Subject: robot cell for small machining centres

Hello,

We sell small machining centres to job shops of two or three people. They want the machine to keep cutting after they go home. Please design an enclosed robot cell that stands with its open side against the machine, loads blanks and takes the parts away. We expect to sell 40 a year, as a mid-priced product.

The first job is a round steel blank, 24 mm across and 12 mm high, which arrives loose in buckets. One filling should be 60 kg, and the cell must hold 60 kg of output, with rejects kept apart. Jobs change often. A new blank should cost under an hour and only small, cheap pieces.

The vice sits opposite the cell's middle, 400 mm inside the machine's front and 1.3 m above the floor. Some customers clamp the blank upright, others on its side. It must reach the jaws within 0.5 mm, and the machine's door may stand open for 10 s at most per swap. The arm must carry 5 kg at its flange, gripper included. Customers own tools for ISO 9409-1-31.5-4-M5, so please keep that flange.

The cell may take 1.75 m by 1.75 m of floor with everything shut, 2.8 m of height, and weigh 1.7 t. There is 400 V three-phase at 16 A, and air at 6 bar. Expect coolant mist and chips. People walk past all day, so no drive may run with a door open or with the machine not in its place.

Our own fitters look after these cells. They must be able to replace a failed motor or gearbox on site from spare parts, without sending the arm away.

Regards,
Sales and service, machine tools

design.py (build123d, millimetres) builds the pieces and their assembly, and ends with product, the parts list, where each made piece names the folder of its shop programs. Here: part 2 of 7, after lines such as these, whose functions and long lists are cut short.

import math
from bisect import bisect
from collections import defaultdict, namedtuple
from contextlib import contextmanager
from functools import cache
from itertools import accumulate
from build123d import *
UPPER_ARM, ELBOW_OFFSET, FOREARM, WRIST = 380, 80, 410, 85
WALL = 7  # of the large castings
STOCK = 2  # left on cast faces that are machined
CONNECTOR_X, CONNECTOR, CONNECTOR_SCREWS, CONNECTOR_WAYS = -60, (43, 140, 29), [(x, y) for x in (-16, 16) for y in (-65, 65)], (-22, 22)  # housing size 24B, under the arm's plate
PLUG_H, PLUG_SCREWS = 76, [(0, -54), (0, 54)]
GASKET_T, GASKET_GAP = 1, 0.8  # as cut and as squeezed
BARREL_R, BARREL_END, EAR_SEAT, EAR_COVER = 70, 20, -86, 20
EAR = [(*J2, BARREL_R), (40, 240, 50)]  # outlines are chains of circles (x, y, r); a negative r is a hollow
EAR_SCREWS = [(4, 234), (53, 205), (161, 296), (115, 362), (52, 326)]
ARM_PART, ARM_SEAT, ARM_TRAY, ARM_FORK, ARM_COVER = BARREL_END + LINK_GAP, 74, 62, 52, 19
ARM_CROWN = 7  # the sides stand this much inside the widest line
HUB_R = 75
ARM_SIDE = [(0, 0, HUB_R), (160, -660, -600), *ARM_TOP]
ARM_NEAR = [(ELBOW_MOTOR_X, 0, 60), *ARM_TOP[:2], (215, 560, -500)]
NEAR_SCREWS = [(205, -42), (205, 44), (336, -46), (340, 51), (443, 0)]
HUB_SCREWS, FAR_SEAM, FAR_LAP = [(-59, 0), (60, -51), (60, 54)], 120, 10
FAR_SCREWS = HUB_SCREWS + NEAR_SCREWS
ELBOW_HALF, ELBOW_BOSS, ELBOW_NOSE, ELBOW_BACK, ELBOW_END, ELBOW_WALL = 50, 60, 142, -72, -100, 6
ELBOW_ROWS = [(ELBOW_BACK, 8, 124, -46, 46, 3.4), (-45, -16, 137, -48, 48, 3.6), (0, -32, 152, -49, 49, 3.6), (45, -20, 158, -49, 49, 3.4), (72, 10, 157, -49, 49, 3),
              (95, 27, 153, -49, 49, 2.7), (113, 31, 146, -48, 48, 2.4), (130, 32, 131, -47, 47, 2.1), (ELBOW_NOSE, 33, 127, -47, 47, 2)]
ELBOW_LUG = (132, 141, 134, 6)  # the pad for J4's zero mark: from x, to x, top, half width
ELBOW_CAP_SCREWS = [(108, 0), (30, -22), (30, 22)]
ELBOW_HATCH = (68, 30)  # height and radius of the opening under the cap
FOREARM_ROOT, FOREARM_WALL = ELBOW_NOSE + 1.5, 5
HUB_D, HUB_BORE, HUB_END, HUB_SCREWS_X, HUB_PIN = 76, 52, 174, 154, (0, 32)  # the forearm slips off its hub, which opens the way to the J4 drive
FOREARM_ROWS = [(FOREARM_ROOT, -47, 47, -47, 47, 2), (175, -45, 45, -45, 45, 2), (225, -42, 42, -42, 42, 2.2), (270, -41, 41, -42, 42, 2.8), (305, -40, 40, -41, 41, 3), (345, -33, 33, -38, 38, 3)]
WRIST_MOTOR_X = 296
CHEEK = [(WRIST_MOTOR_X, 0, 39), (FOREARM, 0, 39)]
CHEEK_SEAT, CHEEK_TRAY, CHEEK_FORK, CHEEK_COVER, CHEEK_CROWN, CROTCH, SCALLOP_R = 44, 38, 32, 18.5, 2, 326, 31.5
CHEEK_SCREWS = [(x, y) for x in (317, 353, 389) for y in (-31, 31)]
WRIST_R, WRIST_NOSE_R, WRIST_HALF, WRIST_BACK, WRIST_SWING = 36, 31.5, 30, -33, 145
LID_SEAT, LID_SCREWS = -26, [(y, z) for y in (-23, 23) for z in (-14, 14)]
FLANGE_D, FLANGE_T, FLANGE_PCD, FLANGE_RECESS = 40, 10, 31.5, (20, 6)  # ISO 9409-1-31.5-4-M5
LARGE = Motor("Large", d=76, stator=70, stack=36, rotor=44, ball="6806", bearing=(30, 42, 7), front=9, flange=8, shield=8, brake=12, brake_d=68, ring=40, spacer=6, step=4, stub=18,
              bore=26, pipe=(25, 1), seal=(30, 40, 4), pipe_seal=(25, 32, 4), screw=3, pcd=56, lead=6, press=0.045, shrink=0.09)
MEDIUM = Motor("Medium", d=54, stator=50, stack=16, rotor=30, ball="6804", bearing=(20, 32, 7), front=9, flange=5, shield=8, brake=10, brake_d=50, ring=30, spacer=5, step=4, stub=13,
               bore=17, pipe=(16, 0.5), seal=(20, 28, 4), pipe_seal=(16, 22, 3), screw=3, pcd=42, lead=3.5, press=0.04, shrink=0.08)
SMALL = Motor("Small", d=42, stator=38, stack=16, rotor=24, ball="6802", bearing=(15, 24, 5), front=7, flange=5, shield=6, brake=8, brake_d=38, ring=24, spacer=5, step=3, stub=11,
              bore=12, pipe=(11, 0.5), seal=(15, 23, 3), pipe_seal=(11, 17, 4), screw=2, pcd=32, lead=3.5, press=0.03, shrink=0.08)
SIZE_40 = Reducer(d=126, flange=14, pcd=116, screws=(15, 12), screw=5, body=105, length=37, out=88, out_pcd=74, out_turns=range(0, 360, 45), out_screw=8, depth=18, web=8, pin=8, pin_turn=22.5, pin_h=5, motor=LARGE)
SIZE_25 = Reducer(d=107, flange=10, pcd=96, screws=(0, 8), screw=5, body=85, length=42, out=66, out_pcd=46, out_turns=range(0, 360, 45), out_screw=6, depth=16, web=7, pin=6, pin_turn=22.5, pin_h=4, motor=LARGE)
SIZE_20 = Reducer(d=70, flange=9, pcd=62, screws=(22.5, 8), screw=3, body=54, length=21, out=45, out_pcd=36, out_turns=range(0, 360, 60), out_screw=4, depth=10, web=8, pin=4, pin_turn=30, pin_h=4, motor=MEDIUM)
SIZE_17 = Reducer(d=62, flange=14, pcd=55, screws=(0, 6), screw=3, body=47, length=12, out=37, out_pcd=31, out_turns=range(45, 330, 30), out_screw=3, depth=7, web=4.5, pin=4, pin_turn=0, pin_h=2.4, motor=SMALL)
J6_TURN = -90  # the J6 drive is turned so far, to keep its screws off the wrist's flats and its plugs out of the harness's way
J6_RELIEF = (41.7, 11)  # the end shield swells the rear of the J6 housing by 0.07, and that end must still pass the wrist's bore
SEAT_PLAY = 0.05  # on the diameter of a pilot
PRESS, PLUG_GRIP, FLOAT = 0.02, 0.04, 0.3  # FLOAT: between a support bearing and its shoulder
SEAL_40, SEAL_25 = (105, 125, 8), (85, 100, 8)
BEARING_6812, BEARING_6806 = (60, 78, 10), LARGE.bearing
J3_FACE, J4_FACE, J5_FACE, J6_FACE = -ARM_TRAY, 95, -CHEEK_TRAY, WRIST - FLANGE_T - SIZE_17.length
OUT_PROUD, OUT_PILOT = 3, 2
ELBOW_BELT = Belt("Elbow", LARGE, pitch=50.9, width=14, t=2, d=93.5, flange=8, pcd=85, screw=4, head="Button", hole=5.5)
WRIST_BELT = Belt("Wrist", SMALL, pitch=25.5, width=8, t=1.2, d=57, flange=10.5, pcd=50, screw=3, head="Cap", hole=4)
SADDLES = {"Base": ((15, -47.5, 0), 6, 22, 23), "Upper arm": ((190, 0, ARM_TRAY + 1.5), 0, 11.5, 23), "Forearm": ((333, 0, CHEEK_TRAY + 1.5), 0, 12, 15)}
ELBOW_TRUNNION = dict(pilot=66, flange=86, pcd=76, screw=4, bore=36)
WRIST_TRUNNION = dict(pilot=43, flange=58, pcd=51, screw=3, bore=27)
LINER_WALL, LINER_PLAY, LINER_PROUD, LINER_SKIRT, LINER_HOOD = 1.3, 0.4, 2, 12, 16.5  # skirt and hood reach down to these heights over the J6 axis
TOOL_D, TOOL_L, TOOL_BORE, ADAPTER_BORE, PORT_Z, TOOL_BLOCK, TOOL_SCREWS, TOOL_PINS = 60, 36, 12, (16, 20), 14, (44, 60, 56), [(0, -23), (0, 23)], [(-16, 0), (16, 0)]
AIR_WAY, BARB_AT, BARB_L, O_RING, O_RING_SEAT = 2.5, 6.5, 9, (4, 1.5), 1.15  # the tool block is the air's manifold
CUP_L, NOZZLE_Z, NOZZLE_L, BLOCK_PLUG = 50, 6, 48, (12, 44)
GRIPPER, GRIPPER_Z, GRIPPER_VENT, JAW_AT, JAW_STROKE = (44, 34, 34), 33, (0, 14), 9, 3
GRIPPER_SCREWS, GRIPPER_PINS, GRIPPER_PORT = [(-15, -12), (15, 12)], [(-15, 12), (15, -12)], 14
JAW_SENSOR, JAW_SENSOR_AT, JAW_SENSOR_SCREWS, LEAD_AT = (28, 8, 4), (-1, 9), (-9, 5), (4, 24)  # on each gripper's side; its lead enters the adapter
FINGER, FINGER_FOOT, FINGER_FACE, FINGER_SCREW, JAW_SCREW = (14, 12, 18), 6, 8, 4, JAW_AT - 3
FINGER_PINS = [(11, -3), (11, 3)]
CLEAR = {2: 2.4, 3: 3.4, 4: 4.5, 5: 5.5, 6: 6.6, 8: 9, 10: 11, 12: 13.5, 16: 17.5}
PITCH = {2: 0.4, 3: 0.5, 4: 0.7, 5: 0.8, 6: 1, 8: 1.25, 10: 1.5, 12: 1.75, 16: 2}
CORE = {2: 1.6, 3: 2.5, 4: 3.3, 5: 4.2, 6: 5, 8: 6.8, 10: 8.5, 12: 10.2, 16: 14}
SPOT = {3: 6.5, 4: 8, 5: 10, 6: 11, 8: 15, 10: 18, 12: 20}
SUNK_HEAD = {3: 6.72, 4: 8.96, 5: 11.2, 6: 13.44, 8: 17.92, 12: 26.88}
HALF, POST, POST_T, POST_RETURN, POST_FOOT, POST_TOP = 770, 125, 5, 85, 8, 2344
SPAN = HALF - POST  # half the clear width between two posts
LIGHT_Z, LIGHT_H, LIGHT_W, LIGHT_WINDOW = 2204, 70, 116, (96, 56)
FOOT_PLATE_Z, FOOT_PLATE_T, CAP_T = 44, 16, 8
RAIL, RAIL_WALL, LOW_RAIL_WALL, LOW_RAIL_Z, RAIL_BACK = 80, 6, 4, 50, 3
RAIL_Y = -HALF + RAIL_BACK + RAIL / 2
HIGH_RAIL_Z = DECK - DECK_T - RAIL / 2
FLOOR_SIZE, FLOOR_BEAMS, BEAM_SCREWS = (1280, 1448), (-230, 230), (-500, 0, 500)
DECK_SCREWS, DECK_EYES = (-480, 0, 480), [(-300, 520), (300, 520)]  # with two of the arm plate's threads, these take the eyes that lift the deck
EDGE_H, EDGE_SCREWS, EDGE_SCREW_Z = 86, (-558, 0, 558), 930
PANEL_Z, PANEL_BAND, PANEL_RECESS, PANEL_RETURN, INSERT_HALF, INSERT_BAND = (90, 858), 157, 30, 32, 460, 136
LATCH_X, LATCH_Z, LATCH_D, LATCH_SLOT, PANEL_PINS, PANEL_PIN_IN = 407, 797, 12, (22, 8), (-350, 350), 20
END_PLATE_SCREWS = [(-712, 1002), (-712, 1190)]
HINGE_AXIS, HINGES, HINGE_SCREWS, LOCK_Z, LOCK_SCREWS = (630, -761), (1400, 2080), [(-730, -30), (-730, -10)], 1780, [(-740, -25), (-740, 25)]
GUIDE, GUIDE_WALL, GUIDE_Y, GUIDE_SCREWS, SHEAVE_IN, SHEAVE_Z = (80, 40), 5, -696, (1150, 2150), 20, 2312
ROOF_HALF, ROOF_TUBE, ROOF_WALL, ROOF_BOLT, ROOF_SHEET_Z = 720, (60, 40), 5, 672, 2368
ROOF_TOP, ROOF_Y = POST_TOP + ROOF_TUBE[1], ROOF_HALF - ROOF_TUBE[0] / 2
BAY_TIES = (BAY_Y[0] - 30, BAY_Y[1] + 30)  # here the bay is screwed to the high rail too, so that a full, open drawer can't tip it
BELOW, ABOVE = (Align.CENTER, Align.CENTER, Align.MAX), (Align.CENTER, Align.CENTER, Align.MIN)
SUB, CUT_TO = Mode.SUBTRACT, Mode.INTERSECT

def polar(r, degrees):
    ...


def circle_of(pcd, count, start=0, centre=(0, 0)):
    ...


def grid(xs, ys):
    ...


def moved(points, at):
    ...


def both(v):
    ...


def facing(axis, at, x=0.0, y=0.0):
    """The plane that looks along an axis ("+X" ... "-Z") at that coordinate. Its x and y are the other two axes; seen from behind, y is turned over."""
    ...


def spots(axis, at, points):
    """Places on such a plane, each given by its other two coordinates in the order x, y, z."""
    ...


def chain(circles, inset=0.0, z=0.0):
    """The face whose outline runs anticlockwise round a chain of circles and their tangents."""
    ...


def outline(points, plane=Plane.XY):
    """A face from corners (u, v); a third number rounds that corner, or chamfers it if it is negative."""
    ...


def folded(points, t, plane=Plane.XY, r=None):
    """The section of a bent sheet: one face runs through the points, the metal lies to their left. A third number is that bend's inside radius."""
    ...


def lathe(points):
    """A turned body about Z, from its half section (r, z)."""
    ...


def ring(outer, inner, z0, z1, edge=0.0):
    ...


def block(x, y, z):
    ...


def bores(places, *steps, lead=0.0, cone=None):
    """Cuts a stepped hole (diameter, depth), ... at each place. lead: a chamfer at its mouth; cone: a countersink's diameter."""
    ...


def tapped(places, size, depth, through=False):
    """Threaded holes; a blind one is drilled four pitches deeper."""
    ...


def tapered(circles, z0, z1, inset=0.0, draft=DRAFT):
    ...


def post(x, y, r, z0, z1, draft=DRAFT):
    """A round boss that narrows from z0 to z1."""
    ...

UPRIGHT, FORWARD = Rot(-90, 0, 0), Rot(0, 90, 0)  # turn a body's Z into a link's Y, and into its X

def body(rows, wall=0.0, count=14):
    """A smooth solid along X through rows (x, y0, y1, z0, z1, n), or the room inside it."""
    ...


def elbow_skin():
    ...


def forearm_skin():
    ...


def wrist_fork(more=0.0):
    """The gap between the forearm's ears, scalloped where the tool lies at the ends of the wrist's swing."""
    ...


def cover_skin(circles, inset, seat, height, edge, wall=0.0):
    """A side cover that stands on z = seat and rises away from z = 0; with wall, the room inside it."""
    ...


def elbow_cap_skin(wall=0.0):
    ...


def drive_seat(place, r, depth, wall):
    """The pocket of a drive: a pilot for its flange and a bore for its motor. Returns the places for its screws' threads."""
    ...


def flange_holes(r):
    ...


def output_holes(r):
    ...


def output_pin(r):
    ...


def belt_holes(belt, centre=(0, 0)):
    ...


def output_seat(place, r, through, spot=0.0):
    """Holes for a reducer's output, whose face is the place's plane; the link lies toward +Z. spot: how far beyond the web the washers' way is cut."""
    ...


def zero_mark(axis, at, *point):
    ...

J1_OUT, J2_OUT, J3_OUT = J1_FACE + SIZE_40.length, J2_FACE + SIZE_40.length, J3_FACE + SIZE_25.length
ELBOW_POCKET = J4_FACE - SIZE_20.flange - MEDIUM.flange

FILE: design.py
@cache
def elbow_room():
    """. Over the J4 drive's seat it reaches on into the hump."""
    near, far = J3_OUT + SIZE_25.web + 1.5, ELBOW_HALF - BEARING_6812[2] - 6
    side = [(ELBOW_BACK + 8, -60), (ELBOW_POCKET - 11, -60), (ELBOW_POCKET - 11, ELBOW_OFFSET + 43, 5), (108, ELBOW_OFFSET + 43, 5), (108, 200), (ELBOW_BACK + 8, 200)]
    with BuildPart() as part:
        add(body(ELBOW_ROWS, ELBOW_WALL))
        extrude(outline(side), 60, both=True, mode=CUT_TO)
        add([post(0, 0, 56, -ELBOW_HALF, near), post(0, 0, 48, ELBOW_HALF, far)], mode=SUB)
        add(ring(2 * (ELBOW_BOSS - WALL - 1), 0, near + 1, far - 1, 3))
        add(ring(80, 0, near, far))
    return part.part


def make_elbow():
    with BuildPart() as part:
        add(elbow_skin())
        add(elbow_room(), mode=SUB)
        depth = J3_OUT + ELBOW_HALF
        bores(spots("-Z", -ELBOW_HALF, [(0, 0)]), (SEAL_25[1], SEAL_25[2]), (SIZE_25.body + 4, depth - OUT_PILOT), (SIZE_25.out + SEAT_PLAY, depth), lead=0.5)
        bores(spots("+Z", ELBOW_HALF, [(0, 0)]), (BEARING_6812[1] - PRESS, BEARING_6812[2]), (73, 18), lead=0.5)
        output_seat(Pos(0, 0, J3_OUT), SIZE_25, 24, spot=2)
        nose, depth = Pos(ELBOW_NOSE, ELBOW_OFFSET) * FORWARD, ELBOW_NOSE - J4_FACE - 2
        bores([nose], (BEARING_6812[1] - PRESS, BEARING_6812[2] + 2), (73, depth), lead=0.5)
        tapped(drive_seat(nose * Pos(0, 0, -depth), SIZE_20, ELBOW_NOSE - depth - ELBOW_POCKET, 11), 3, 12, through=True)
        bores(spots("-X", ELBOW_BACK, [(ELBOW_HATCH[0], 0)]), (2 * ELBOW_HATCH[1], 10))
        tapped(spots("-X", ELBOW_BACK, ELBOW_CAP_SCREWS), 4, 9, through=True)
        zero_mark("-Y", 0.8 - ELBOW_BOSS, 0, ELBOW_HALF - 6)
        zero_mark("+Y", ELBOW_LUG[2], sum(ELBOW_LUG[:2]) / 2, 0)
    return part.part


@cache
def cheek_trays():
    trays = []
    for side in (-1, 1):
        top, floor = side * (CHEEK_SEAT + STOCK + 1), side * (CHEEK_TRAY + 1.5)
        with BuildPart() as part:
            add(tapered(CHEEK, top, floor, CHEEK_CROWN + 4, 2))
            for x, y in CHEEK_SCREWS:
                add(post(x, y, 5.5, floor - side, top + side, 2), mode=SUB)
        trays.append(part.part)
    return trays


@cache
def forearm_room():
    wide = [(HUB_END + 7, -50), (225, -50), (255, -CHEEK_FORK), (CROTCH - FOREARM_WALL, -CHEEK_FORK, 4)]
    with BuildPart() as part:
        add(body(FOREARM_ROWS, FOREARM_WALL))
        extrude(outline(wide + [(x, -z, *r) for x, z, *r in wide[::-1]], Plane.XZ), 60, both=True, mode=CUT_TO)
        add([Pos(FOREARM, 0) * Rot(0, 0, turn) * FORWARD * ring(2 * (SCALLOP_R + FOREARM_WALL), 0, 30, 170) for turn in both(WRIST_SWING)], mode=SUB)
    return part.part


def hub_screws(r):
    return [Rot(turn, 0, 0) * Pos(HUB_SCREWS_X, 0, r) for turn in range(0, 360, 90)]


def make_forearm():
    with BuildPart() as part:
        add(forearm_skin())
        add([wrist_fork(), forearm_room(), *cheek_trays()], mode=SUB)
        depth, t = HUB_END - FOREARM_ROOT, WRIST_TRUNNION
        bores(spots("-X", FOREARM_ROOT, [(0, 0)]), (HUB_D, depth), (HUB_BORE, depth + 9), lead=0.5)
        bores(spots("-X", HUB_END, [HUB_PIN]), (5, 5))
        bores(hub_screws(48), (SPOT[5], 3.5), (CLEAR[5], 12))
        wrist, motor = (FOREARM, 0), (WRIST_MOTOR_X, 0)
        bores(spots("-Z", J5_FACE - 2, [wrist]), (SIZE_17.d + 2, 2), (SIZE_17.body + SEAT_PLAY, 9))
        bores(spots("-Z", J5_FACE - 2, [motor]), (WRIST_BELT.d + 2, 2), (SMALL.d + 1, 10))
        tapped(spots("-Z", J5_FACE, moved(flange_holes(SIZE_17), wrist)), 3, 7, through=True)
        tapped(spots("-Z", J5_FACE, belt_holes(WRIST_BELT, motor)), 3, 6.5)
        bores(spots("+Z", CHEEK_TRAY + 2, [wrist]), (t["flange"] + 2, 2), (t["pilot"] + SEAT_PLAY, 9))
        tapped(spots("+Z", CHEEK_TRAY, circle_of(t["pcd"], 4, 45, wrist)), 3, 7, through=True)
        bores(spots("+Z", CHEEK_TRAY + 2, [motor]), (44, 10))
        tapped(spots("-Z", -CHEEK_SEAT, CHEEK_SCREWS) + spots("+Z", CHEEK_SEAT, CHEEK_SCREWS), 3, 7)
        zero_mark("+Y", FOREARM_ROWS[0][2], FOREARM_ROOT + 3, 0)
        zero_mark("+X", FOREARM + CHEEK[1][2] - 1.5, 0, CHEEK_FORK + 3)
    return part.part


# ---------------------------------------------------------------- the arm's covers
COVER_FLOOR = 4  # from the seat to a cover screw's head


def side_cover(circles, inset, seat, height, edge, wall, screws, size):
    """It stands on its gasket."""
    side = math.copysign(1, seat)
    with BuildPart() as part:
        add(cover_skin(circles, inset, seat, height, edge))
        with BuildPart(mode=SUB):
            add(cover_skin(circles, inset, seat, height, edge, wall))
            for x, y in screws:
                add(post(x, y, SPOT[size] / 2 + 2, seat, seat + side * height, 0.5), mode=SUB)
        add(block(both(500), both(500), both(abs(seat) + GASKET_GAP)), mode=SUB)
        bores(spots("+Z" if side > 0 else "-Z", seat + side * height, screws), (SPOT[size], height - COVER_FLOOR), (CLEAR[size], height))
    return part.part


def side_gasket(circles, inset, width, screws, size):
    """A band round the rim, with a tongue to each screw's boss."""
    middle = chain(circles, inset + width / 2).outer_wire()
    with BuildPart() as part:
        with BuildSketch():
            add(chain(circles, inset))
            with BuildSketch(mode=SUB):
                add(chain(circles, inset + width))
                for screw in screws:
                    SlotArc(Edge.make_line(screw, middle.closest_points((*screw, 0))[0]), SPOT[size] + 4, mode=SUB)
            with Locations(screws):
                Circle(CLEAR[size] / 2, mode=SUB)
        extrude(amount=GASKET_T)
    return part.part


def make_shoulder_gasket():
    with BuildPart() as part:
        add(side_gasket(EAR, 2.3, 6, EAR_SCREWS, 4))
    return part.part


def make_belt_gasket():
    with BuildPart() as part:
        add(side_gasket(ARM_NEAR, ARM_CROWN, 4.5, NEAR_SCREWS, 4))
    return part.part


def make_harness_gasket():
    with BuildPart() as part:
        add(side_gasket(ARM_SIDE, ARM_CROWN, 4.5, FAR_SCREWS, 4))
    return part.part


def make_cheek_gasket():
    with BuildPart() as part:
        add(side_gasket(CHEEK, CHEEK_CROWN, 4, CHEEK_SCREWS, 3))
    return part.part


def make_shoulder_cover():
    with BuildPart() as part:
        add(side_cover(EAR, 2.3, EAR_SEAT, EAR_COVER, 14, 3, EAR_SCREWS, 4))
    return part.part


def make_belt_cover():
    face = -ARM_SEAT - ARM_COVER
    with BuildPart() as part:
        add(side_cover(ARM_NEAR, ARM_CROWN, -ARM_SEAT, ARM_COVER, 14, 3, NEAR_SCREWS, 4))
        add(Pos(UPPER_ARM, 0, face) * lathe([(0, 1), (19, 1), (18, -4, 2.5), (5, -4), (3, -2), (0, -2)]))
        lugs = grid((122, 270), both(13))  # blind holes for a hose clip
        add([post(x, y, 7, face + 1, face - 3, 15) for x, y in lugs])
        bores(spots("-Z", face - 3, lugs), (5, 4))
    return part.part


def far_cover(side):
    """The far side is covered in two lengths, which are bonded into one by a half lap"""
    play = 0.05 * side
    with BuildPart() as part:
        add(side_cover(ARM_SIDE, ARM_CROWN, ARM_SEAT, ARM_COVER, 14, 3, FAR_SCREWS, 4))
        with BuildPart(mode=CUT_TO if side < 0 else SUB):
            add(cover_skin(ARM_SIDE, ARM_CROWN, ARM_SEAT, ARM_COVER, 14, 1.5 - play))
            add(block((0, FAR_SEAM + FAR_LAP + play), both(100), (0, 100)), mode=CUT_TO)
            add(block((-HUB_R, FAR_SEAM + play), both(100), (0, 100)))
    return part.part


def make_hub_cover():
    with BuildPart() as part:
        add(far_cover(-1))
    return part.part


def make_harness_cover():
    with BuildPart() as part:
        add(far_cover(1))
    return part.part


def make_cheek_cover():
    with BuildPart() as part:
        add(side_cover(CHEEK, CHEEK_CROWN, CHEEK_SEAT, CHEEK_COVER, 7, 2, CHEEK_SCREWS, 3))
    return part.part


HATCH_LAND = 3.5


def make_elbow_cap():
    """A collar inside it presses the gasket round the hatch."""
    depth, (y, r) = ELBOW_BACK - ELBOW_END, ELBOW_HATCH
    with BuildPart() as part:
        add(elbow_cap_skin())
        with BuildPart(mode=SUB):
            add(elbow_cap_skin(3))
            add([Pos(ELBOW_END, y, z) * FORWARD * ring(SPOT[4] + 4, 0, 0, depth + 1) for y, z in ELBOW_CAP_SCREWS], mode=SUB)
            add(Pos(ELBOW_END, y, 0) * FORWARD * ring(2 * (r + HATCH_LAND) - 0.5, 2 * r + 0.5, 0, depth - GASKET_GAP), mode=SUB)
        bores(spots("-X", ELBOW_END, ELBOW_CAP_SCREWS), (SPOT[4], depth - COVER_FLOOR), (CLEAR[4], depth))
    return part.part


def make_hatch_gasket():
    with BuildPart() as part:
        with BuildSketch():
            Circle(ELBOW_HATCH[1] + HATCH_LAND)
            Circle(ELBOW_HATCH[1], mode=SUB)
        extrude(amount=GASKET_T)
    return part.part


# ---------------------------------------------------------------- turned pieces of the wrist and the joints
J4_OUT, J5_OUT = J4_FACE + SIZE_20.length, J5_FACE + SIZE_17.length
WRIST_NOSE, WRIST_BORE, WRIST_ROUND = J6_FACE - SIZE_17.flange - SMALL.flange, SMALL.d + SEAT_PLAY, 14
J6_DRIVE = FORWARD * Rot(0, 0, J6_TURN)


def wrist_skin(x0, x1):
    with BuildPart() as part:
        add(FORWARD * lathe([(0, WRIST_BACK), (WRIST_R, WRIST_BACK, WRIST_ROUND), (WRIST_R, 24), (WRIST_NOSE_R, WRIST_NOSE - 1), (WRIST_NOSE_R, WRIST_NOSE), (0, WRIST_NOSE)]))
        add(block((x0, x1), both(50), both(WRIST_HALF)), mode=CUT_TO)
    return part.part


def make_wrist():
    """The J6 drive stands on its nose, centred by the motor in its bore."""
    r = SIZE_17
    with BuildPart() as part:
        add(wrist_skin(LID_SEAT, WRIST_NOSE))
        bores(spots("+X", WRIST_NOSE, [(0, 0)]), (WRIST_BORE, WRIST_NOSE - LID_SEAT), lead=0.5)
        tapped([J6_DRIVE * Pos(*p, WRIST_NOSE) for p in flange_holes(r)], 3, 8)
        tapped(spots("-X", LID_SEAT, LID_SCREWS), 3, 7)
        depth = J5_OUT + WRIST_HALF
        bores(spots("-Z", -WRIST_HALF, [(0, 0)]), (r.body + 2, depth - OUT_PILOT), (r.out + SEAT_PLAY, depth))
        bores(spots("+Z", WRIST_HALF, [(0, 0)]), (BEARING_6806[1] - PRESS, BEARING_6806[2]), (BEARING_6806[1] - 2, WRIST_HALF - J5_OUT - r.web))
        bores(spots("-Z", J5_OUT, [output_pin(r)]), (r.pin, r.pin_h + 0.6))
        bores(spots("+Z", J5_OUT + r.web, output_holes(r)), (CLEAR[3], r.web), cone=SUNK_HEAD[3])
    return part.part


LID_FLOOR = 3.3  # from the seat to a lid screw's head


def make_wrist_lid():
    """It opens the way to the J6 plugs"""
    with BuildPart() as part:
        add(wrist_skin(WRIST_BACK, LID_SEAT - GASKET_GAP))
        bores(spots("+X", LID_SEAT, [(0, 0)]), (WRIST_BORE, LID_SEAT - WRIST_BACK - 2.5))
        bores(spots("-X", WRIST_BACK, LID_SCREWS), (SPOT[3], LID_SEAT - LID_FLOOR - WRIST_BACK), (CLEAR[3], LID_SEAT - WRIST_BACK))
    return part.part


def make_lid_gasket():
    with BuildPart() as part:
        with BuildSketch():
            Circle(WRIST_R - 2.5)
            Rectangle(2 * WRIST_R, 2 * WRIST_HALF, mode=CUT_TO)
            Circle(WRIST_BORE / 2, mode=SUB)
            with Locations(LID_SCREWS):
                Circle(CLEAR[3] / 2, mode=SUB)
        extrude(amount=GASKET_T)
    return part.part


def make_wrist_cap():
    height, bore = SIZE_17.length - OUT_PROUD, SIZE_17.body / 2 + 0.1
    with BuildPart() as part:
        add(lathe([(bore, 0, -0.3), (WRIST_NOSE_R, 0, -0.5), (WRIST_NOSE_R, height, -0.5), (bore, height, -0.3)]))
        bores(spots("+Z", height, flange_holes(SIZE_17)), (6, height - 5), (CLEAR[3], height))
        zero_mark("+Y", WRIST_NOSE_R, 0, height / 2)
    return part.part


def flange_screws():
    """Six of the output's ten threads lie between the tool's."""
    return [polar(SIZE_17.out_pcd / 2, turn) for turn in SIZE_17.out_turns if turn % 90 != 45]


def make_tool_flange():
    """ISO 9409-1-31.5-4-M5."""
    d, depth = FLANGE_RECESS
    pilot = (SIZE_17.out + SEAT_PLAY) / 2
    with BuildPart() as part:
        add(lathe([(TOOL_BORE / 2, 0, -0.5), (pilot, 0), (pilot, -OUT_PILOT, -0.3), (FLANGE_D / 2, -OUT_PILOT, -0.3), (FLANGE_D / 2, FLANGE_T, -0.5), (d / 2, FLANGE_T, -0.3), (d / 2, FLANGE_T - depth), (TOOL_BORE / 2, FLANGE_T - depth, -1)]))
        tapped(spots("+Z", FLANGE_T, circle_of(FLANGE_PCD, 4, 45)), 5, FLANGE_T, through=True)
        bores(spots("+Z", FLANGE_T, [(FLANGE_PCD / 2, 0)]), (5, 6))
        bores(spots("-Z", 0, [output_pin(SIZE_17)]), (SIZE_17.pin, SIZE_17.pin_h + 0.6))
        bores(spots("+Z", FLANGE_T, flange_screws()), (6, FLANGE_T - 6), (CLEAR[3], FLANGE_T))
        zero_mark("-X", -FLANGE_D / 2, 0, 3)
    return part.part


HUB_FRAME = Pos(J4_OUT, 0) * FORWARD


def make_forearm_hub():
    """. Z is the forearm's X, from the J4 output. Its end stands on the floor of the forearm's bore, a pin there clocks the two, and four screws hold them."""
    r, journal, spigot, way_in = SIZE_20, BEARING_6812[0] / 2 + 0.005, (HUB_D - SEAT_PLAY) / 2, MEDIUM.pipe[0] / 2
    pilot, seat, end = (r.out + SEAT_PLAY) / 2, ELBOW_NOSE - 2 + FLOAT - J4_OUT, HUB_END - J4_OUT
    with BuildPart() as part:
        add(lathe([(way_in, 0, -0.5), (pilot, 0), (pilot, -OUT_PILOT, -0.3), (journal - 3, -OUT_PILOT), (journal - 3, 1), (journal - 0.25, 1, -0.5), (journal - 0.25, seat - 13), (journal, seat - 12), (journal, seat), (journal + 2, seat),
                   (journal + 2, seat + 4 - FLOAT), (spigot, seat + 4 - FLOAT, -0.5), (spigot, end, -0.5), (HUB_BORE / 2, end, -0.5), (HUB_BORE / 2, r.web + 14), (HUB_BORE / 2 - 3, r.web + 11), (HUB_BORE / 2 - 3, r.web), (way_in, r.web, -1.5)]))
        bores(spots("-Z", 0, [output_pin(r)]), (r.pin, r.pin_h + 1))
        bores(spots("+Z", r.web, output_holes(r)), (CLEAR[4], r.web))
        bores([HUB_FRAME.inverse() * p for p in spots("+X", HUB_END, [HUB_PIN])], (5, 7))
        tapped([HUB_FRAME.inverse() * p for p in hub_screws(spigot)], 5, 13, through=True)
    return part.part


def trunnion(bearing, face, fork, half, pilot, flange, pcd, screw, bore):
    """. It reaches from the far ear into a bearing, and finds its own centre before it is screwed tight. The harness runs through it."""
    journal, spigot = bearing[0] / 2 + 0.005, pilot / 2 - 0.08
    with BuildPart() as part:
        add(lathe([(bore / 2, half - bearing[2], -0.5), (journal, half - bearing[2], -0.5), (journal, half + FLOAT), (journal + 1.5, half + FLOAT), (journal + 1.5, fork), (spigot, fork, -0.5), (spigot, face),
                   (flange / 2, face), (flange / 2, face + screw, -0.5), (bore / 2, face + screw, -2)]))
        bores(spots("+Z", face + screw, circle_of(pcd, 4, 45)), (CLEAR[screw], screw))
    return part.part


def make_elbow_trunnion():
    with BuildPart() as part:
        add(trunnion(BEARING_6812, ARM_TRAY, ARM_FORK, ELBOW_HALF, **ELBOW_TRUNNION))
    return part.part


def make_wrist_trunnion():
    with BuildPart() as part:
        add(trunnion(BEARING_6806, CHEEK_TRAY, CHEEK_FORK, WRIST_HALF, **WRIST_TRUNNION))
    return part.part


def make_wrist_liner():
    """. It turns with the wrist, and reaches out through the trunnion, so that the harness bends past no edge that moves against it. Its hood covers the rim of the J6 board."""
    t, seat, under = WRIST_TRUNNION, BEARING_6806[1] / 2 - 1.1, WRIST_HALF - BEARING_6806[2] - FLOAT
    outer, top = t["bore"] / 2 - LINER_PLAY, CHEEK_TRAY + t["screw"] + LINER_PROUD
    inner, board = outer - LINER_WALL, J6_FACE - SIZE_17.flange + levels(SMALL).board - BOARD_T - FLOAT
    with BuildPart() as part:
        add(lathe([(inner + 4, LINER_SKIRT), (seat, LINER_SKIRT), (seat, under), (outer, under), (outer, top, 0.6), (inner, top, 0.6), (inner, under - 1.5, 2), (inner + 4, under - 5.5)]))
        add(FORWARD * ring(WRIST_BORE + 0.3, 0, *both(seat)), mode=SUB)
        with BuildPart():
            extrude(outline([(board - 1.5, LINER_HOOD, 0.7), (board, LINER_HOOD, 0.7), (board, SMALL.d / 2), (outer, SMALL.d / 2 + 0.2), (outer, under + 5), (board - 1.5, under + 1, 2)], Plane.XZ), seat, both=True)
            add(lathe([(0, LINER_HOOD), (seat, LINER_HOOD), (seat, under), (outer, under), (outer, top), (0, top)]), mode=CUT_TO)
    return part.part


# ---------------------------------------------------------------- the motors, all
Levels = namedtuple("Levels", "stator end back brake board")


def levels(m):
    """Along a motor, back from its front face: the stator's front, the shield's two faces, the brake's back, the board."""
    stator = -m.front - 2
    end = stator - m.stack - 2
    return Levels(stator, end, end - m.shield, end - m.shield - m.brake, end - m.shield - m.brake - m.spacer)


def motor_screws(m):
    return circle_of(m.pcd, 3)


def lead_hole(m):
    return polar(m.pcd / 2, 60), m.lead


def bearing_lip(m):
    return min(m.bearing[1] / 2 - 1.5, m.seal[1] / 2 - 1)


def motor_housing(m, flange, thickness, holes, d, r=None, relief=None):
    """Under a reducer it has a nose, which centres that reducer and holds the shaft's seal. relief: diameter and length of a thinner rear end."""
    z, outer, width, lip, nose = levels(m), m.bearing[1] - PRESS / 2, m.bearing[2], bearing_lip(m), m.step - 0.5
    seat, rear = m.stator / 2 + 0.02, m.stator / 2 + 0.75
    front = [(lip, nose - m.seal[2]), (m.seal[1] / 2, nose - m.seal[2]), (m.seal[1] / 2, nose, -0.3), ((r.out + SEAT_PLAY) / 2, nose, -0.5), ((r.out + SEAT_PLAY) / 2, 0)] if r else [(lip, 0)]
    tail = [(m.d / 2, z.back + relief[1] + 1), (relief[0] / 2, z.back + relief[1]), (relief[0] / 2, z.back, -0.3)] if relief else [(m.d / 2, z.back, -0.3)]
    with BuildPart() as part:
        add(lathe([*front, (flange / 2, 0, -0.5), (flange / 2, -thickness, -0.5), (m.d / 2, -thickness), *tail, (rear, z.back, -0.3), (rear, z.end), (seat, z.end), (seat, z.stator),
                   (seat - 1.5, z.stator), (seat - 1.5, -m.front), (outer / 2, -m.front, -0.3), (outer / 2, width - m.front), (lip, width - m.front)]))
        bores(spots("+Z", 0, holes), (d, thickness))
    return part.part


def direct_housing(r, relief=None):
    return motor_housing(r.motor, r.d, r.motor.flange, flange_holes(r), CLEAR[r.screw], r, relief)


def belted_housing(belt):
    return motor_housing(belt.motor, belt.d, belt.flange, belt_holes(belt), belt.hole)


def make_large_motor_housing():
    with BuildPart() as part:
        add(direct_housing(SIZE_40))
    return part.part


def make_medium_motor_housing():
    with BuildPart() as part:
        add(direct_housing(SIZE_20))
    return part.part


def make_small_motor_housing():
    with BuildPart() as part:
        add(direct_housing(SIZE_17, J6_RELIEF))
    return part.part


def make_elbow_motor_housing():
    with BuildPart() as part:
        add(belted_housing(ELBOW_BELT))
    return part.part


def make_wrist_motor_housing():
    with BuildPart() as part:
        add(belted_housing(WRIST_BELT))
    return part.part


def end_shield(m):
    z, outer, width, (lead, lead_d) = levels(m), m.bearing[1] - PRESS / 2, m.bearing[2], lead_hole(m)
    rim, lip = m.stator / 2 + 0.75 + m.shrink / 2, outer / 2 - 1.5
    with BuildPart() as part:
        add(lathe([(lip, z.back), (rim, z.back, -0.3), (rim, z.end, -0.3), (outer / 2, z.end, -0.3), (outer / 2, z.end - width), (lip, z.end - width)]))
        tapped(spots("+Z", z.end, motor_screws(m)), m.screw, m.shield, through=True)
        bores(spots("+Z", z.end, [lead]), (lead_d, m.shield))
    return part.part


def make_large_end_shield():
    with BuildPart() as part:
        add(end_shield(LARGE))
    return part.part


def make_medium_end_shield():
    with BuildPart() as part:
        add(end_shield(MEDIUM))
    return part.part


def make_small_end_shield():
    with BuildPart() as part:
        add(end_shield(SMALL))
    return part.part


def stub_d(m):
    return m.bearing[0] - 1


def motor_shaft(m):
    z, journal, stub, bore, tail = levels(m), m.bearing[0] / 2 + 0.005, (stub_d(m) + m.press) / 2, m.bore / 2, levels(m).board + 2
    with BuildPart() as part:
        add(lathe([(bore, m.stub, -0.3), (stub, m.stub, -0.3), (stub, m.step), (journal, m.step), (journal, -m.front), (journal + 1.25, -m.front), (journal + 1.25, z.end), (journal, z.end),
                   (journal, z.back), (stub, z.back), (stub, tail, -0.3), (bore, tail, -0.3)]))
    return part.part


def make_large_motor_shaft():
    with BuildPart() as part:
        add(motor_shaft(LARGE))
    return part.part


def make_medium_motor_shaft():
    with BuildPart() as part:
        add(motor_shaft(MEDIUM))
    return part.part


def make_small_motor_shaft():
    with BuildPart() as part:
        add(motor_shaft(SMALL))
    return part.part


BOARD_T, SENSOR_H, SENSOR_GAP = 1.6, 1, 0.4  # the angle sensor reads the magnet ring across this gap


def board_bore(m):
    return m.pipe[0] + 1.5


def encoder_board(m):
    with BuildPart() as part:
        with BuildSketch():
            Circle(m.d / 2 - 1)
            Circle(board_bore(m) / 2, mode=SUB)
            with Locations(motor_screws(m)):
                Circle(m.screw / 2 + 0.1, mode=SUB)
        extrude(amount=BOARD_T)
    return part.part


def make_large_encoder_board():
    with BuildPart() as part:
        add(encoder_board(LARGE))
    return part.part


def make_medium_encoder_board():
    with BuildPart() as part:
        add(encoder_board(MEDIUM))
    return part.part


def make_small_encoder_board():
    with BuildPart() as part:
        add(encoder_board(SMALL))
    return part.part


def make_stator(m):
    top, bottom, inner, outer = levels(m).stator, levels(m).stator - m.stack, m.rotor / 2 + 0.5, m.stator / 2
    with BuildPart() as part:
        add(lathe([(inner, top, -1), (outer, top), (outer, bottom + 3), (outer - 1, bottom + 3), (outer - 1, bottom, 1.5), (inner + 1, bottom, 1.5), (inner + 1, bottom + 3), (inner, bottom + 3)]))
    return part.part


def make_rotor(m):
    return ring(m.rotor, m.bearing[0] + 2.55, levels(m).stator - m.stack + 3, levels(m).stator - 1)


def make_brake(m):
    z, hub, disc = levels(m), stub_d(m) / 2 + 2.5, (m.pcd - m.lead) / 2 - 0.5
    with BuildPart() as part:
        add(lathe([(hub, z.back), (m.brake_d / 2, z.back), (m.brake_d / 2, z.brake, -0.5), (hub, z.brake), (hub, z.back - 3.1), (disc, z.back - 3.1), (disc, z.back - 1.4), (hub, z.back - 1.4)]))
        bores(spots("+Z", z.back, motor_screws(m)), (CLEAR[m.screw], m.brake))
        bores(spots("+Z", z.back, [lead_hole(m)[0]]), (lead_hole(m)[1], m.brake))
    return part.part


def make_brake_disc(m):
    z, bore, disc = levels(m).back, stub_d(m) / 2, (m.pcd - m.lead) / 2 - 1
    return lathe([(bore, z), (bore + 2, z), (bore + 2, z - 1.5), (disc, z - 1.5), (disc, z - 3), (bore + 2, z - 3), (bore + 2, z - m.brake), (bore, z - m.brake)])


def make_encoder_ring(m):
    return ring(m.ring, stub_d(m) + 0.1, levels(m).board + SENSOR_H + SENSOR_GAP, levels(m).brake - 0.5)


def make_spacer(m):
    return ring(2 * m.screw, m.screw + 0.2, 0, m.spacer)


def make_bearing(sizes, part):
    """One ring of a ball bearing, standing on z = 0."""
    bore, outer, width = sizes
    split = bore + 0.32 * (outer - bore)
    return ring(split, bore, 0, width) if part == "inner" else ring(outer, split + 0.04, 0, width, 0.3)


def make_seal(sizes):
    """As moulded: its coat stands a little into the bore, and its lip into the shaft."""
    t, width = (sizes[1] - sizes[0]) / 10, sizes[2]
    shaft, outer, h = sizes[0] / 2 - t / 4, sizes[1] / 2 + 0.15, width / 4
    return lathe([(shaft + t, 0), (outer, 0), (outer, width, -t / 4), (outer - t, width), (outer - t, h), (shaft + 1.5 * t, h), (shaft + t, 3.5 * h), (shaft, 3.5 * h), (shaft, 2.5 * h)])


def race(r):
    """The crossed roller race between a reducer's two rings: its radius, its middle, and half its height."""
    return r.out / 2, (r.length - OUT_PROUD) * 0.7, r.length / 12


def make_reducer_ring(r, belted=False):
    """Circular spline and outer ring; a belted unit is closed by the cover that bears its input shaft."""
    (x, z, h), top, neck = race(r), r.length - OUT_PROUD, stub_d(r.motor) / 2 + 2.03
    x += 0.05
    back = [(x, 0.95 - r.flange), (neck, 0.95 - r.flange), (neck, -r.flange)] if belted else [(x, -r.flange)]
    with BuildPart() as part:
        add(lathe([*back, (r.d / 2, -r.flange, -0.3), (r.d / 2, 0, -0.3), (r.body / 2, 0), (r.body / 2, top, -0.5), (x, top), (x, z + h), (x + h, z), (x, z - h)]))
        bores(spots("+Z", 0, flange_holes(r)), (CLEAR[r.screw], r.flange))
    return part.part


def make_reducer_output(r, belted=False):
    """Flexspline and inner ring, with its clocking pin; a belted unit has no centre pipe, so its output is solid and holds the grease."""
    (x, z, h), under, mouth = race(r), r.length - r.depth, r.motor.step - r.flange
    bore, edge = (0, 0) if belted else (r.motor.pipe[0] / 2 + 0.03, -0.5)
    with BuildPart() as part:
        add(lathe([(bore, r.length, edge), (x, r.length, -0.3), (x, z + h), (x + h, z), (x, z - h), (x, mouth), (x - 1, mouth), (x - 1, under), (bore, under)]))
        tapped(spots("+Z", r.length, output_holes(r)), r.out_screw, r.depth, through=True)
        add(Pos(*output_pin(r), r.length) * lathe([(0, 0), (r.pin / 2 - 0.01, 0), (r.pin / 2 - 0.01, r.pin_h, -0.4), (0, r.pin_h)]))
    return part.part


def centre_pipe(r):
    """. It turns with the output, and keeps the harness off the motor's shaft. It is hardened and ground, as the pipe seal runs on it."""
    d, wall = r.motor.pipe
    return ring(d, d - 2 * wall, levels(r.motor).board - r.flange, r.length)

def make_large_centre_pipe():
    with BuildPart() as part:
        add(centre_pipe(SIZE_40))
    return part.part


def make_medium_centre_pipe():
    with BuildPart() as part:
        add(centre_pipe(SIZE_20))
    return part.part


def make_small_centre_pipe():
    with BuildPart() as part:
        add(centre_pipe(SIZE_17))
    return part.part


def belt_mid(belt):
    """How far a belt's middle lies from the face that motor and reducer are screwed to."""
    return belt.flange + belt.motor.step + belt.width / 2


def make_wave_generator(r, belt=None):
    """Bored for a motor's shaft and for the seal that runs on the centre pipe, or with a shaft of its own for a pulley."""
    m = r.motor
    rim, shaft, top, seal = r.out / 2 - 1.05, stub_d(m) / 2, m.stub - r.flange + 0.5, m.pipe_seal[1] / 2
    if belt:
        end, neck = (side - belt_mid(belt) for side in both(belt.width / 2 - 1))
        return lathe([(0, end), (shaft + m.press / 2, end, -0.3), (shaft + m.press / 2, neck), (shaft + 2, neck), (shaft + 2, 1 - r.flange), (rim, 1 - r.flange), (rim, 0), (0, 0)])
    return lathe([(shaft, m.step - r.flange), (rim, m.step - r.flange), (rim, top), (seal + 2, top), (seal + 2, top + m.pipe_seal[2]), (seal, top + m.pipe_seal[2]), (seal, top), (shaft, top)])


def make_pulley(belt):
    r, bore, width = (belt.pitch - belt.t) / 2, stub_d(belt.motor) / 2, belt.width
    return lathe([(bore, 0), (r + 3, 0), (r + 3, 1), (r, 1), (r, width - 1), (r + 3, width - 1), (r + 3, width), (bore, width)])


def make_plain_pulley(belt):
    """Without flanges, so that the slack belt slips over it."""
    return ring(belt.pitch - belt.t, stub_d(belt.motor), *both(belt.width / 2 - 1), 0.5)


def make_bush(hole, bore, length):
    """Split rubber that is squeezed into a hole round cables"""
    return ring(hole + 0.08 * (hole - bore), bore, 0, length)


def belt_loop(span, d, t, width):
    with BuildPart() as part:
        with BuildSketch():
            with Locations((span / 2, 0)):
                SlotCenterToCenter(span, d + 2 * t)
                SlotCenterToCenter(span, d, mode=SUB)
        extrude(amount=width / 2, both=True)
    return part.part


def make_timing_belt(belt, span):
    return belt_loop(span, belt.pitch - belt.t, belt.t, belt.width - 2.4)


# ---------------------------------------------------------------- the tool
def tool_ports():
    """Blind spares. The one that swings into the forearm's fork has a flush plug."""
    return [Rot(0, 0, turn) * facing("+X", TOOL_D / 2 - 1, 0, PORT_Z).location for turn in (0, 180, -90)]


def lead_ports():
    """For the leads of the jaw sensors."""
    return [Rot(0, 0, turn) * facing("+X", TOOL_D / 2, *LEAD_AT).location for turn in (0, 180)]


def make_tool_adapter():
    pilot, (neck, room) = FLANGE_RECESS[0] / 2 - 0.02, (d / 2 for d in ADAPTER_BORE)
    with BuildPart() as part:
        add(lathe([(neck, -5, -0.5), (pilot, -5, -0.5), (pilot, 0), (TOOL_D / 2, 0, -1), (TOOL_D / 2, TOOL_L, -1), (room, TOOL_L), (room, 10), (neck, 8)]))
        bores(spots("+Z", TOOL_L, circle_of(FLANGE_PCD, 4, 45)), (9, TOOL_L - 9), (CLEAR[5], TOOL_L))
        bores(spots("-Z", 0, [(FLANGE_PCD / 2, 0)]), (5, 6))
        bores(spots("+Z", TOOL_L, TOOL_PINS), (4, 6))
        tapped(spots("+Z", TOOL_L, TOOL_SCREWS), 5, 12)
        bores([p * Pos(0, 0, 2) for p in tool_ports()], (10, 2), (5, 8), (CORE[5], 11.2))
        bores(lead_ports(), (SMALL.lead, TOOL_D / 2 - room + 2))
    return part.part


def barbs():
    """For the cup, the two grippers and the nozzle, each with the height at which its drilling ends."""
    port = GRIPPER_Z - GRIPPER_PORT
    return [((0, 0), port + 2), ((BARB_AT, 0), port + 2), ((-BARB_AT, 0), port + 2), ((0, -BARB_AT), NOZZLE_Z + 2)]


NOZZLE = facing("-X", -TOOL_BLOCK[0] / 2, -BARB_AT, NOZZLE_Z).location


def make_tool_block():
    x, y, z = TOOL_BLOCK
    with BuildPart() as part:
        Box(x, y, z, align=ABOVE)
        chamfer(part.edges().filter_by(Axis.Z), 3)
        bores(spots("+Z", z, TOOL_SCREWS), (9, z - 10), (CLEAR[5], z))
        bores(spots("-Z", 0, TOOL_PINS), (4, 5))
        bores([Pos(0, 0, z)], (10, 12), (CORE[10], 18), (5, z - barbs()[0][1] + 1))
        for point, depth in barbs():
            bores(spots("-Z", 0, [point]), (3, 4), (AIR_WAY, depth))
        bores([seat * Pos(GRIPPER_PORT, 0) for seat in gripper_seats()], (O_RING[0] + 2 * O_RING[1], O_RING_SEAT), (3, x / 2 - BARB_AT + 2))
        bores([NOZZLE], (5, 6), (CORE[5], 9.2), (3, x / 2 + 2))
        tapped([seat * Pos(*p) for seat in gripper_seats() for p in GRIPPER_SCREWS], 4, 8)
        bores([seat * Pos(*p) for seat in gripper_seats() for p in GRIPPER_PINS], (3, 4))
        tapped(spots("-Y", -y / 2, [BLOCK_PLUG]), 5, 6)
    return part.part


def gripper_seats():
    return [Rot(0, 0, turn) * Pos(TOOL_BLOCK[0] / 2, 0, GRIPPER_Z) * FORWARD for turn in (0, 180)]


def make_barb():
    with BuildPart() as part:
        add(lathe([(0.8, -3), (1.5, -3), (1.5, 0), (1.1, 0), (1.1, 6), (1.4, 6), (1, BARB_L), (0.8, BARB_L)]))
        with BuildSketch():
            RegularPolygon(2.5, 6, major_radius=False)
            Circle(0.8, mode=SUB)
        extrude(amount=3)
    return part.part


def make_o_ring():
    return Solid.make_torus(sum(O_RING) / 2, O_RING[1] / 2)


def make_nozzle():
    return lathe([(1, -4), (2.5, -4), (2.5, 0), (4.5, 0), (4.5, 6, -1), (2, 6), (2, NOZZLE_L - 6), (1.5, NOZZLE_L), (1, NOZZLE_L)])


def make_port_plug():
    with BuildPart() as part:
        add(lathe([(0, -4), (2.5, -4), (2.5, 0), (4.5, 0), (4.5, 1.5, -0.5), (0, 1.5)]))
        with BuildSketch(Plane.XY.offset(1.5)):
            RegularPolygon(1.25, 6, major_radius=False)
        extrude(amount=-2.5, mode=SUB)
    return part.part


def make_silencer():
    """It vents the room of a gripper's spring."""
    return lathe([(1, -4), (2.5, -4), (2.5, 0), (4, 0), (4, 5, -1), (0, 5), (0, 3), (1, 3)])


def make_saddle(link):
    *_, high, d = SADDLES[link]
    with BuildPart() as part:
        with BuildSketch(Plane.YZ):
            add(outline([(-d / 2 - 1, 0), (d / 2 + 1, 0), (d / 2 + 1, high + d / 2 + 1, d / 2), (-d / 2 - 1, high + d / 2 + 1, d / 2)]))
            add(oblong(both(d / 2 + 9), (0, 1.5)))
            add(outline([(-d / 2, -1), (d / 2, -1), (d / 2, high + d / 2, d / 2 - 1), (-d / 2, high + d / 2, d / 2 - 1)]), mode=SUB)
        extrude(amount=5, both=True)
    return part.part


def jaw_section(play):
    top = GRIPPER[2]
    return [(-5 - play, top + 4), (-5 - play, top - 3 + play), (-6.5 - play, top - 3 + play), (-6.5 - play, top - 7 - play), (6.5 + play, top - 7 - play), (6.5 + play, top - 3 + play), (5 + play, top - 3 + play), (5 + play, top + 4)]


SENSOR_SEAT = facing("+Y", GRIPPER[1] / 2, *JAW_SENSOR_AT).location


def make_gripper():
    with BuildPart() as part:
        Box(*GRIPPER, align=ABOVE)
        chamfer(part.edges().filter_by(Axis.Z), 1.5)
        for start in (JAW_AT - 7, -JAW_AT - 7 - JAW_STROKE):
            extrude(outline(jaw_section(0.03), Plane.YZ.offset(start)), 14 + JAW_STROKE, mode=SUB)
        bores(spots("+Z", GRIPPER[2], GRIPPER_SCREWS), (7.4, GRIPPER[2] - 10), (CLEAR[4], GRIPPER[2]))
        bores(spots("-Z", 0, [(GRIPPER_PORT, 0)]), (3, 8))
        add([Pos(*p) * ring(2.98, 0, -3, 0) for p in GRIPPER_PINS])
        bores(spots("-Y", -GRIPPER[1] / 2, [GRIPPER_VENT]), (5, 6))
        tapped([SENSOR_SEAT * Pos(x, 0) for x in JAW_SENSOR_SCREWS], 3, 5)
    return part.part


def make_jaw_sensor():
    """It follows the magnet in the gripper's piston, and tells open, gripping and shut apart."""
    with BuildPart() as part:
        Box(*JAW_SENSOR, align=ABOVE)
        bores(spots("+Z", JAW_SENSOR[2], grid(JAW_SENSOR_SCREWS, [0])), (CLEAR[3], JAW_SENSOR[2]))
    return part.part


def make_jaw():
    with BuildPart() as part:
        extrude(outline(jaw_section(0), Plane.YZ.offset(JAW_AT - 7)), 14)
        tapped(spots("+Z", GRIPPER[2] + 4, [(JAW_SCREW, 0)]), 4, 8)
        add([Pos(JAW_AT - 7 + x, y, GRIPPER[2] + 4) * ring(1.98, 0, 0, 2.5) for x, y in FINGER_PINS])
    return part.part


def make_finger():
    x, y, z = FINGER
    with BuildPart() as part:
        extrude(oblong((0, x), both(y / 2)), FINGER_FOOT)
        extrude(outline([(FINGER_FACE, -y / 2), (x, -y / 2), (x, y / 2), (FINGER_FACE, y / 2), (FINGER_FACE, 5), (FINGER_FACE + 2, 0, 4), (FINGER_FACE, -5)]), z)  # the vee meets the blank 0.9 before the jaw is shut
        bores([Pos(FINGER_SCREW, 0, FINGER_FOOT)], (CLEAR[4], FINGER_FOOT))
        bores(spots("-Z", 0, FINGER_PINS), (2, 3.5))
    return part.part


def make_suction_cup():
    return lathe([(2, -10), (5, -10), (5, 0), (8, 0), (8, 6), (5, 6), (5, 30), (3.5, 30), (3.5, 42), (6, CUP_L), (5, CUP_L), (2, 43)])


def make_air_fitting():
    """With a blanking plug in it."""
    return lathe([(1, -4), (2.5, -4), (2.5, 0), (4.5, 0), (4.5, 18, -1), (0, 18), (0, 6), (1, 6)])


def make_air_port():
    """A spare inlet under its cap."""
    return lathe([(2, -7), (5, -7), (5, 0), (7.5, 0), (7.5, 16, -2), (0, 16), (0, 12), (2, 12)])


def make_signal_sockets():
    with BuildPart() as part:
        Box(24, 66, 8, align=ABOVE)
        Box(24, 40, 26, align=ABOVE)
        with Locations(grid([0], both(10))):
            Cylinder(7, 34, align=ABOVE)
        bores(spots("+Z", 8, grid([0], both(26))), (CLEAR[4], 8))
    return part.part


def make_base_connector():
    """Its flange lies on z = 0, and its contacts look toward +Z."""
    w, length, h = CONNECTOR
    with BuildPart() as part:
        Box(w, length, 4, align=ABOVE)
        Box(w, length - 20, h, align=ABOVE)
        Box(w - 8, length - 44, 14, align=ABOVE, mode=SUB)
        bores(spots("+Z", 4, CONNECTOR_SCREWS), (CLEAR[4], 4))
        tapped(spots("+Z", h, PLUG_SCREWS), 5, 12)
    return part.part


def make_trunk_plug():
    w, length, _ = CONNECTOR
    with BuildPart() as part:
        Box(w, length - 20, 10, align=ABOVE)
        Box(w, length - 44, PLUG_H, align=ABOVE)
        bores(spots("+Z", 10, PLUG_SCREWS), (CLEAR[5], 10))
    return part.part


def make_battery():
    with BuildPart() as part:
        Box(56, 34, 18, align=ABOVE)
        fillet(part.edges().filter_by(Axis.X).group_by(Axis.Z)[-1], 8)
    return part.part


# ---------------------------------------------------------------- screws, nuts and pins
CAP_HEAD = {2: 3.8, 3: 5.5, 4: 7, 5: 8.5, 6: 10, 8: 13, 10: 16, 12: 18}
BUTTON_HEAD = {3: 5.7, 4: 7.6, 5: 9.5, 6: 10.5, 8: 14, 10: 17.5}


def make_screw(kind, size, length):
    r, shank = size / 2, [(0, -length), (size / 2, -length, -0.6 * PITCH[size])]
    if kind == "Cap":  # ISO 4762
        top, head = size, [(r, 0), (CAP_HEAD[size] / 2, 0), (CAP_HEAD[size] / 2, size, -0.1 * size)]
    elif kind == "Button":  # ISO 7380
        top, head = 0.55 * size, [(r, 0), (BUTTON_HEAD[size] / 2, 0), (BUTTON_HEAD[size] / 2, 0.08 * size), (0.36 * BUTTON_HEAD[size], 0.38 * size), (0.4 * size, 0.55 * size)]
    else:  # ISO 10642
        top, head = 0, [(r, r - SUNK_HEAD[size] / 2), (SUNK_HEAD[size] / 2, 0)]
    with BuildPart() as part:
        add(lathe(shank + head + [(0, top)]))
        with BuildSketch(Plane.XY.offset(top)):
            RegularPolygon(size * (0.4 if kind == "Cap" else 0.31), 6, major_radius=False)
        extrude(amount=-size * (0.55 if kind == "Cap" else 0.35), mode=SUB)
    return part.part


def make_tapping_screw(d, length):
    with BuildPart() as part:
        add(lathe([(0, -length), (0.4, -length), (d / 2, 0.8 * d - length), (d / 2, 0), (4, 0), (4, 2), (2.6, 3.5), (0, 3.5)]))
        add([block(both(2), both(0.5), (1.6, 3.5)), block(both(0.5), both(2), (1.6, 3.5))], mode=SUB)
    return part.part


def make_nut(size, flats, height):
    with BuildPart() as part:
        with BuildSketch():
            RegularPolygon(flats / 2, 6, major_radius=False)
            Circle(size / 2, mode=SUB)
        extrude(amount=height)
    return part.part


def make_washer(sizes):
    outer, inner, t = sizes
    return ring(outer, inner, 0, t)


def make_pin(d, length):
    return ring(d, 0, 0, length, d / 10)


# ---------------------------------------------------------------- frame and deck
def plate(face, t, holes=()):
    """A flat piece from z = 0 to t; holes: (diameter, points), ..."""
    with BuildPart() as part:
        with BuildSketch():
            add(face)
            for d, points in holes:
                with Locations(points):
                    Circle(d / 2, mode=SUB)
        extrude(amount=t)
    return part.part


def oblong(x, y, r=0.0):
    return outline([(x[0], y[0], r), (x[1], y[0], r), (x[1], y[1], r), (x[0], y[1], r)])


def tube(w, h, wall, length, r=None):
    """Along X, about its middle; w lies along Y."""
    r = r or 2 * wall
    with BuildPart() as part:
        with BuildSketch(Plane.YZ):
            RectangleRounded(w, h, r)
            RectangleRounded(w - 2 * wall, h - 2 * wall, r - wall, mode=SUB)
        extrude(amount=length / 2, both=True)
    return part.part


def make_post():
    """Its outer corner is the origin, and it lies toward -X and +Y."""
    w, h = LIGHT_WINDOW
    with BuildPart() as part:
        extrude(folded([(-POST, POST_RETURN), (-POST, 0), (0, 0), (0, POST), (-POST_RETURN, POST)], POST_T, Plane.XY.offset(POST_FOOT)), POST_TOP - CAP_T - POST_FOOT)
        add(block((-w, 1), (-1, w), (LIGHT_Z - h / 2, LIGHT_Z + h / 2)), mode=SUB)
        anchors = grid((-90, -35), [104])
        bores(spots("-Y", 0, anchors) + spots("+X", 0, [(-x, z) for x, z in anchors]), (9, POST_T))
        bores(spots("-X", -POST, [(LOCK_SCREWS[0][0] + HALF, LOCK_Z)]), (10, POST_T))  # for the dock switch's lead
        for size, points in post_threads():
            tapped(spots("-X", -POST, [(y + HALF, z) for y, z in points]) + spots("+Y", POST, [(-y - HALF, z) for y, z in points]), size, POST_T, through=True)
    return part.part


def post_threads():
    """In both returns, so that the four posts are alike."""
    return [(5, END_PLATE_SCREWS + grid([GUIDE_Y], GUIDE_SCREWS) + [(y, z + dz) for z in HINGES for y, dz in HINGE_SCREWS]), (4, [(y, LOCK_Z + dz) for y, dz in LOCK_SCREWS])]


def make_post_cap():
    with BuildPart() as part:
        add(plate(oblong((-POST, 0), (0, POST), 10), CAP_T))
        tapped(spots("+Z", CAP_T, [(ROOF_BOLT - HALF, HALF - ROOF_Y)]), 8, CAP_T, through=True)
    return part.part


def make_foot_plate():
    with BuildPart() as part:
        add(plate(oblong((POST_T + 0.2 - POST, -POST_T - 0.2), (POST_T + 0.2, POST - POST_T - 0.2), 8), FOOT_PLATE_T))
        tapped([Pos(-POST / 2, POST / 2, FOOT_PLATE_T)], 16, FOOT_PLATE_T, through=True)
    return part.part


def make_levelling_foot():
    """. It is turned and locked from above, through the open corner of its post."""
    with BuildPart() as part:
        add(lathe([(0, 0), (40, 0), (40, 7), (14, 18), (12, 18), (12, 26), (8, 26), (8, 90, -1), (0, 90)]))
        with BuildSketch(Plane.XY.offset(90)):
            RegularPolygon(4, 6, major_radius=False)
        extrude(amount=-8, mode=SUB)
    return part.part


def make_low_rail():
    with BuildPart() as part:
        add(tube(RAIL, RAIL, LOW_RAIL_WALL, 2 * SPAN))
        bores(spots("-Y", -RAIL / 2, grid(both(SPAN - 22), [-22])), (14, 5))  # drains
        tapped(spots("+Z", RAIL / 2, grid(PANEL_PINS, [PANEL_PIN_IN - HALF - RAIL_Y])), 4, LOW_RAIL_WALL + 1, through=True)
    return part.part


def make_high_rail():
    with BuildPart() as part:
        add(tube(RAIL, RAIL, RAIL_WALL, 2 * SPAN))
        tapped(spots("-Y", -RAIL / 2, grid(EDGE_SCREWS, [EDGE_SCREW_Z - HIGH_RAIL_Z])), 6, RAIL_WALL + 1, through=True)
        tapped(spots("+Z", RAIL / 2, grid(DECK_SCREWS, [0])), 6, RAIL_WALL + 1, through=True)
    return part.part


def make_bay_rail():
    """The high rail on the right, which the bay is screwed to."""
    with BuildPart() as part:
        add(make_high_rail())
        tapped(spots("+Y", RAIL / 2, grid(BAY_TIES, [0])), 6, RAIL_WALL + 1, through=True)
    return part.part


def make_cross_beam():
    with BuildPart() as part:
        add(tube(RAIL, RAIL, RAIL_WALL, -2 * RAIL_Y - RAIL))
        tapped(spots("+Z", RAIL / 2, grid(BEAM_SCREWS, [0])), 6, RAIL_WALL + 1, through=True)
    return part.part


KEEPER_T, KEEPER_Y = 4, PANEL_RETURN - HALF
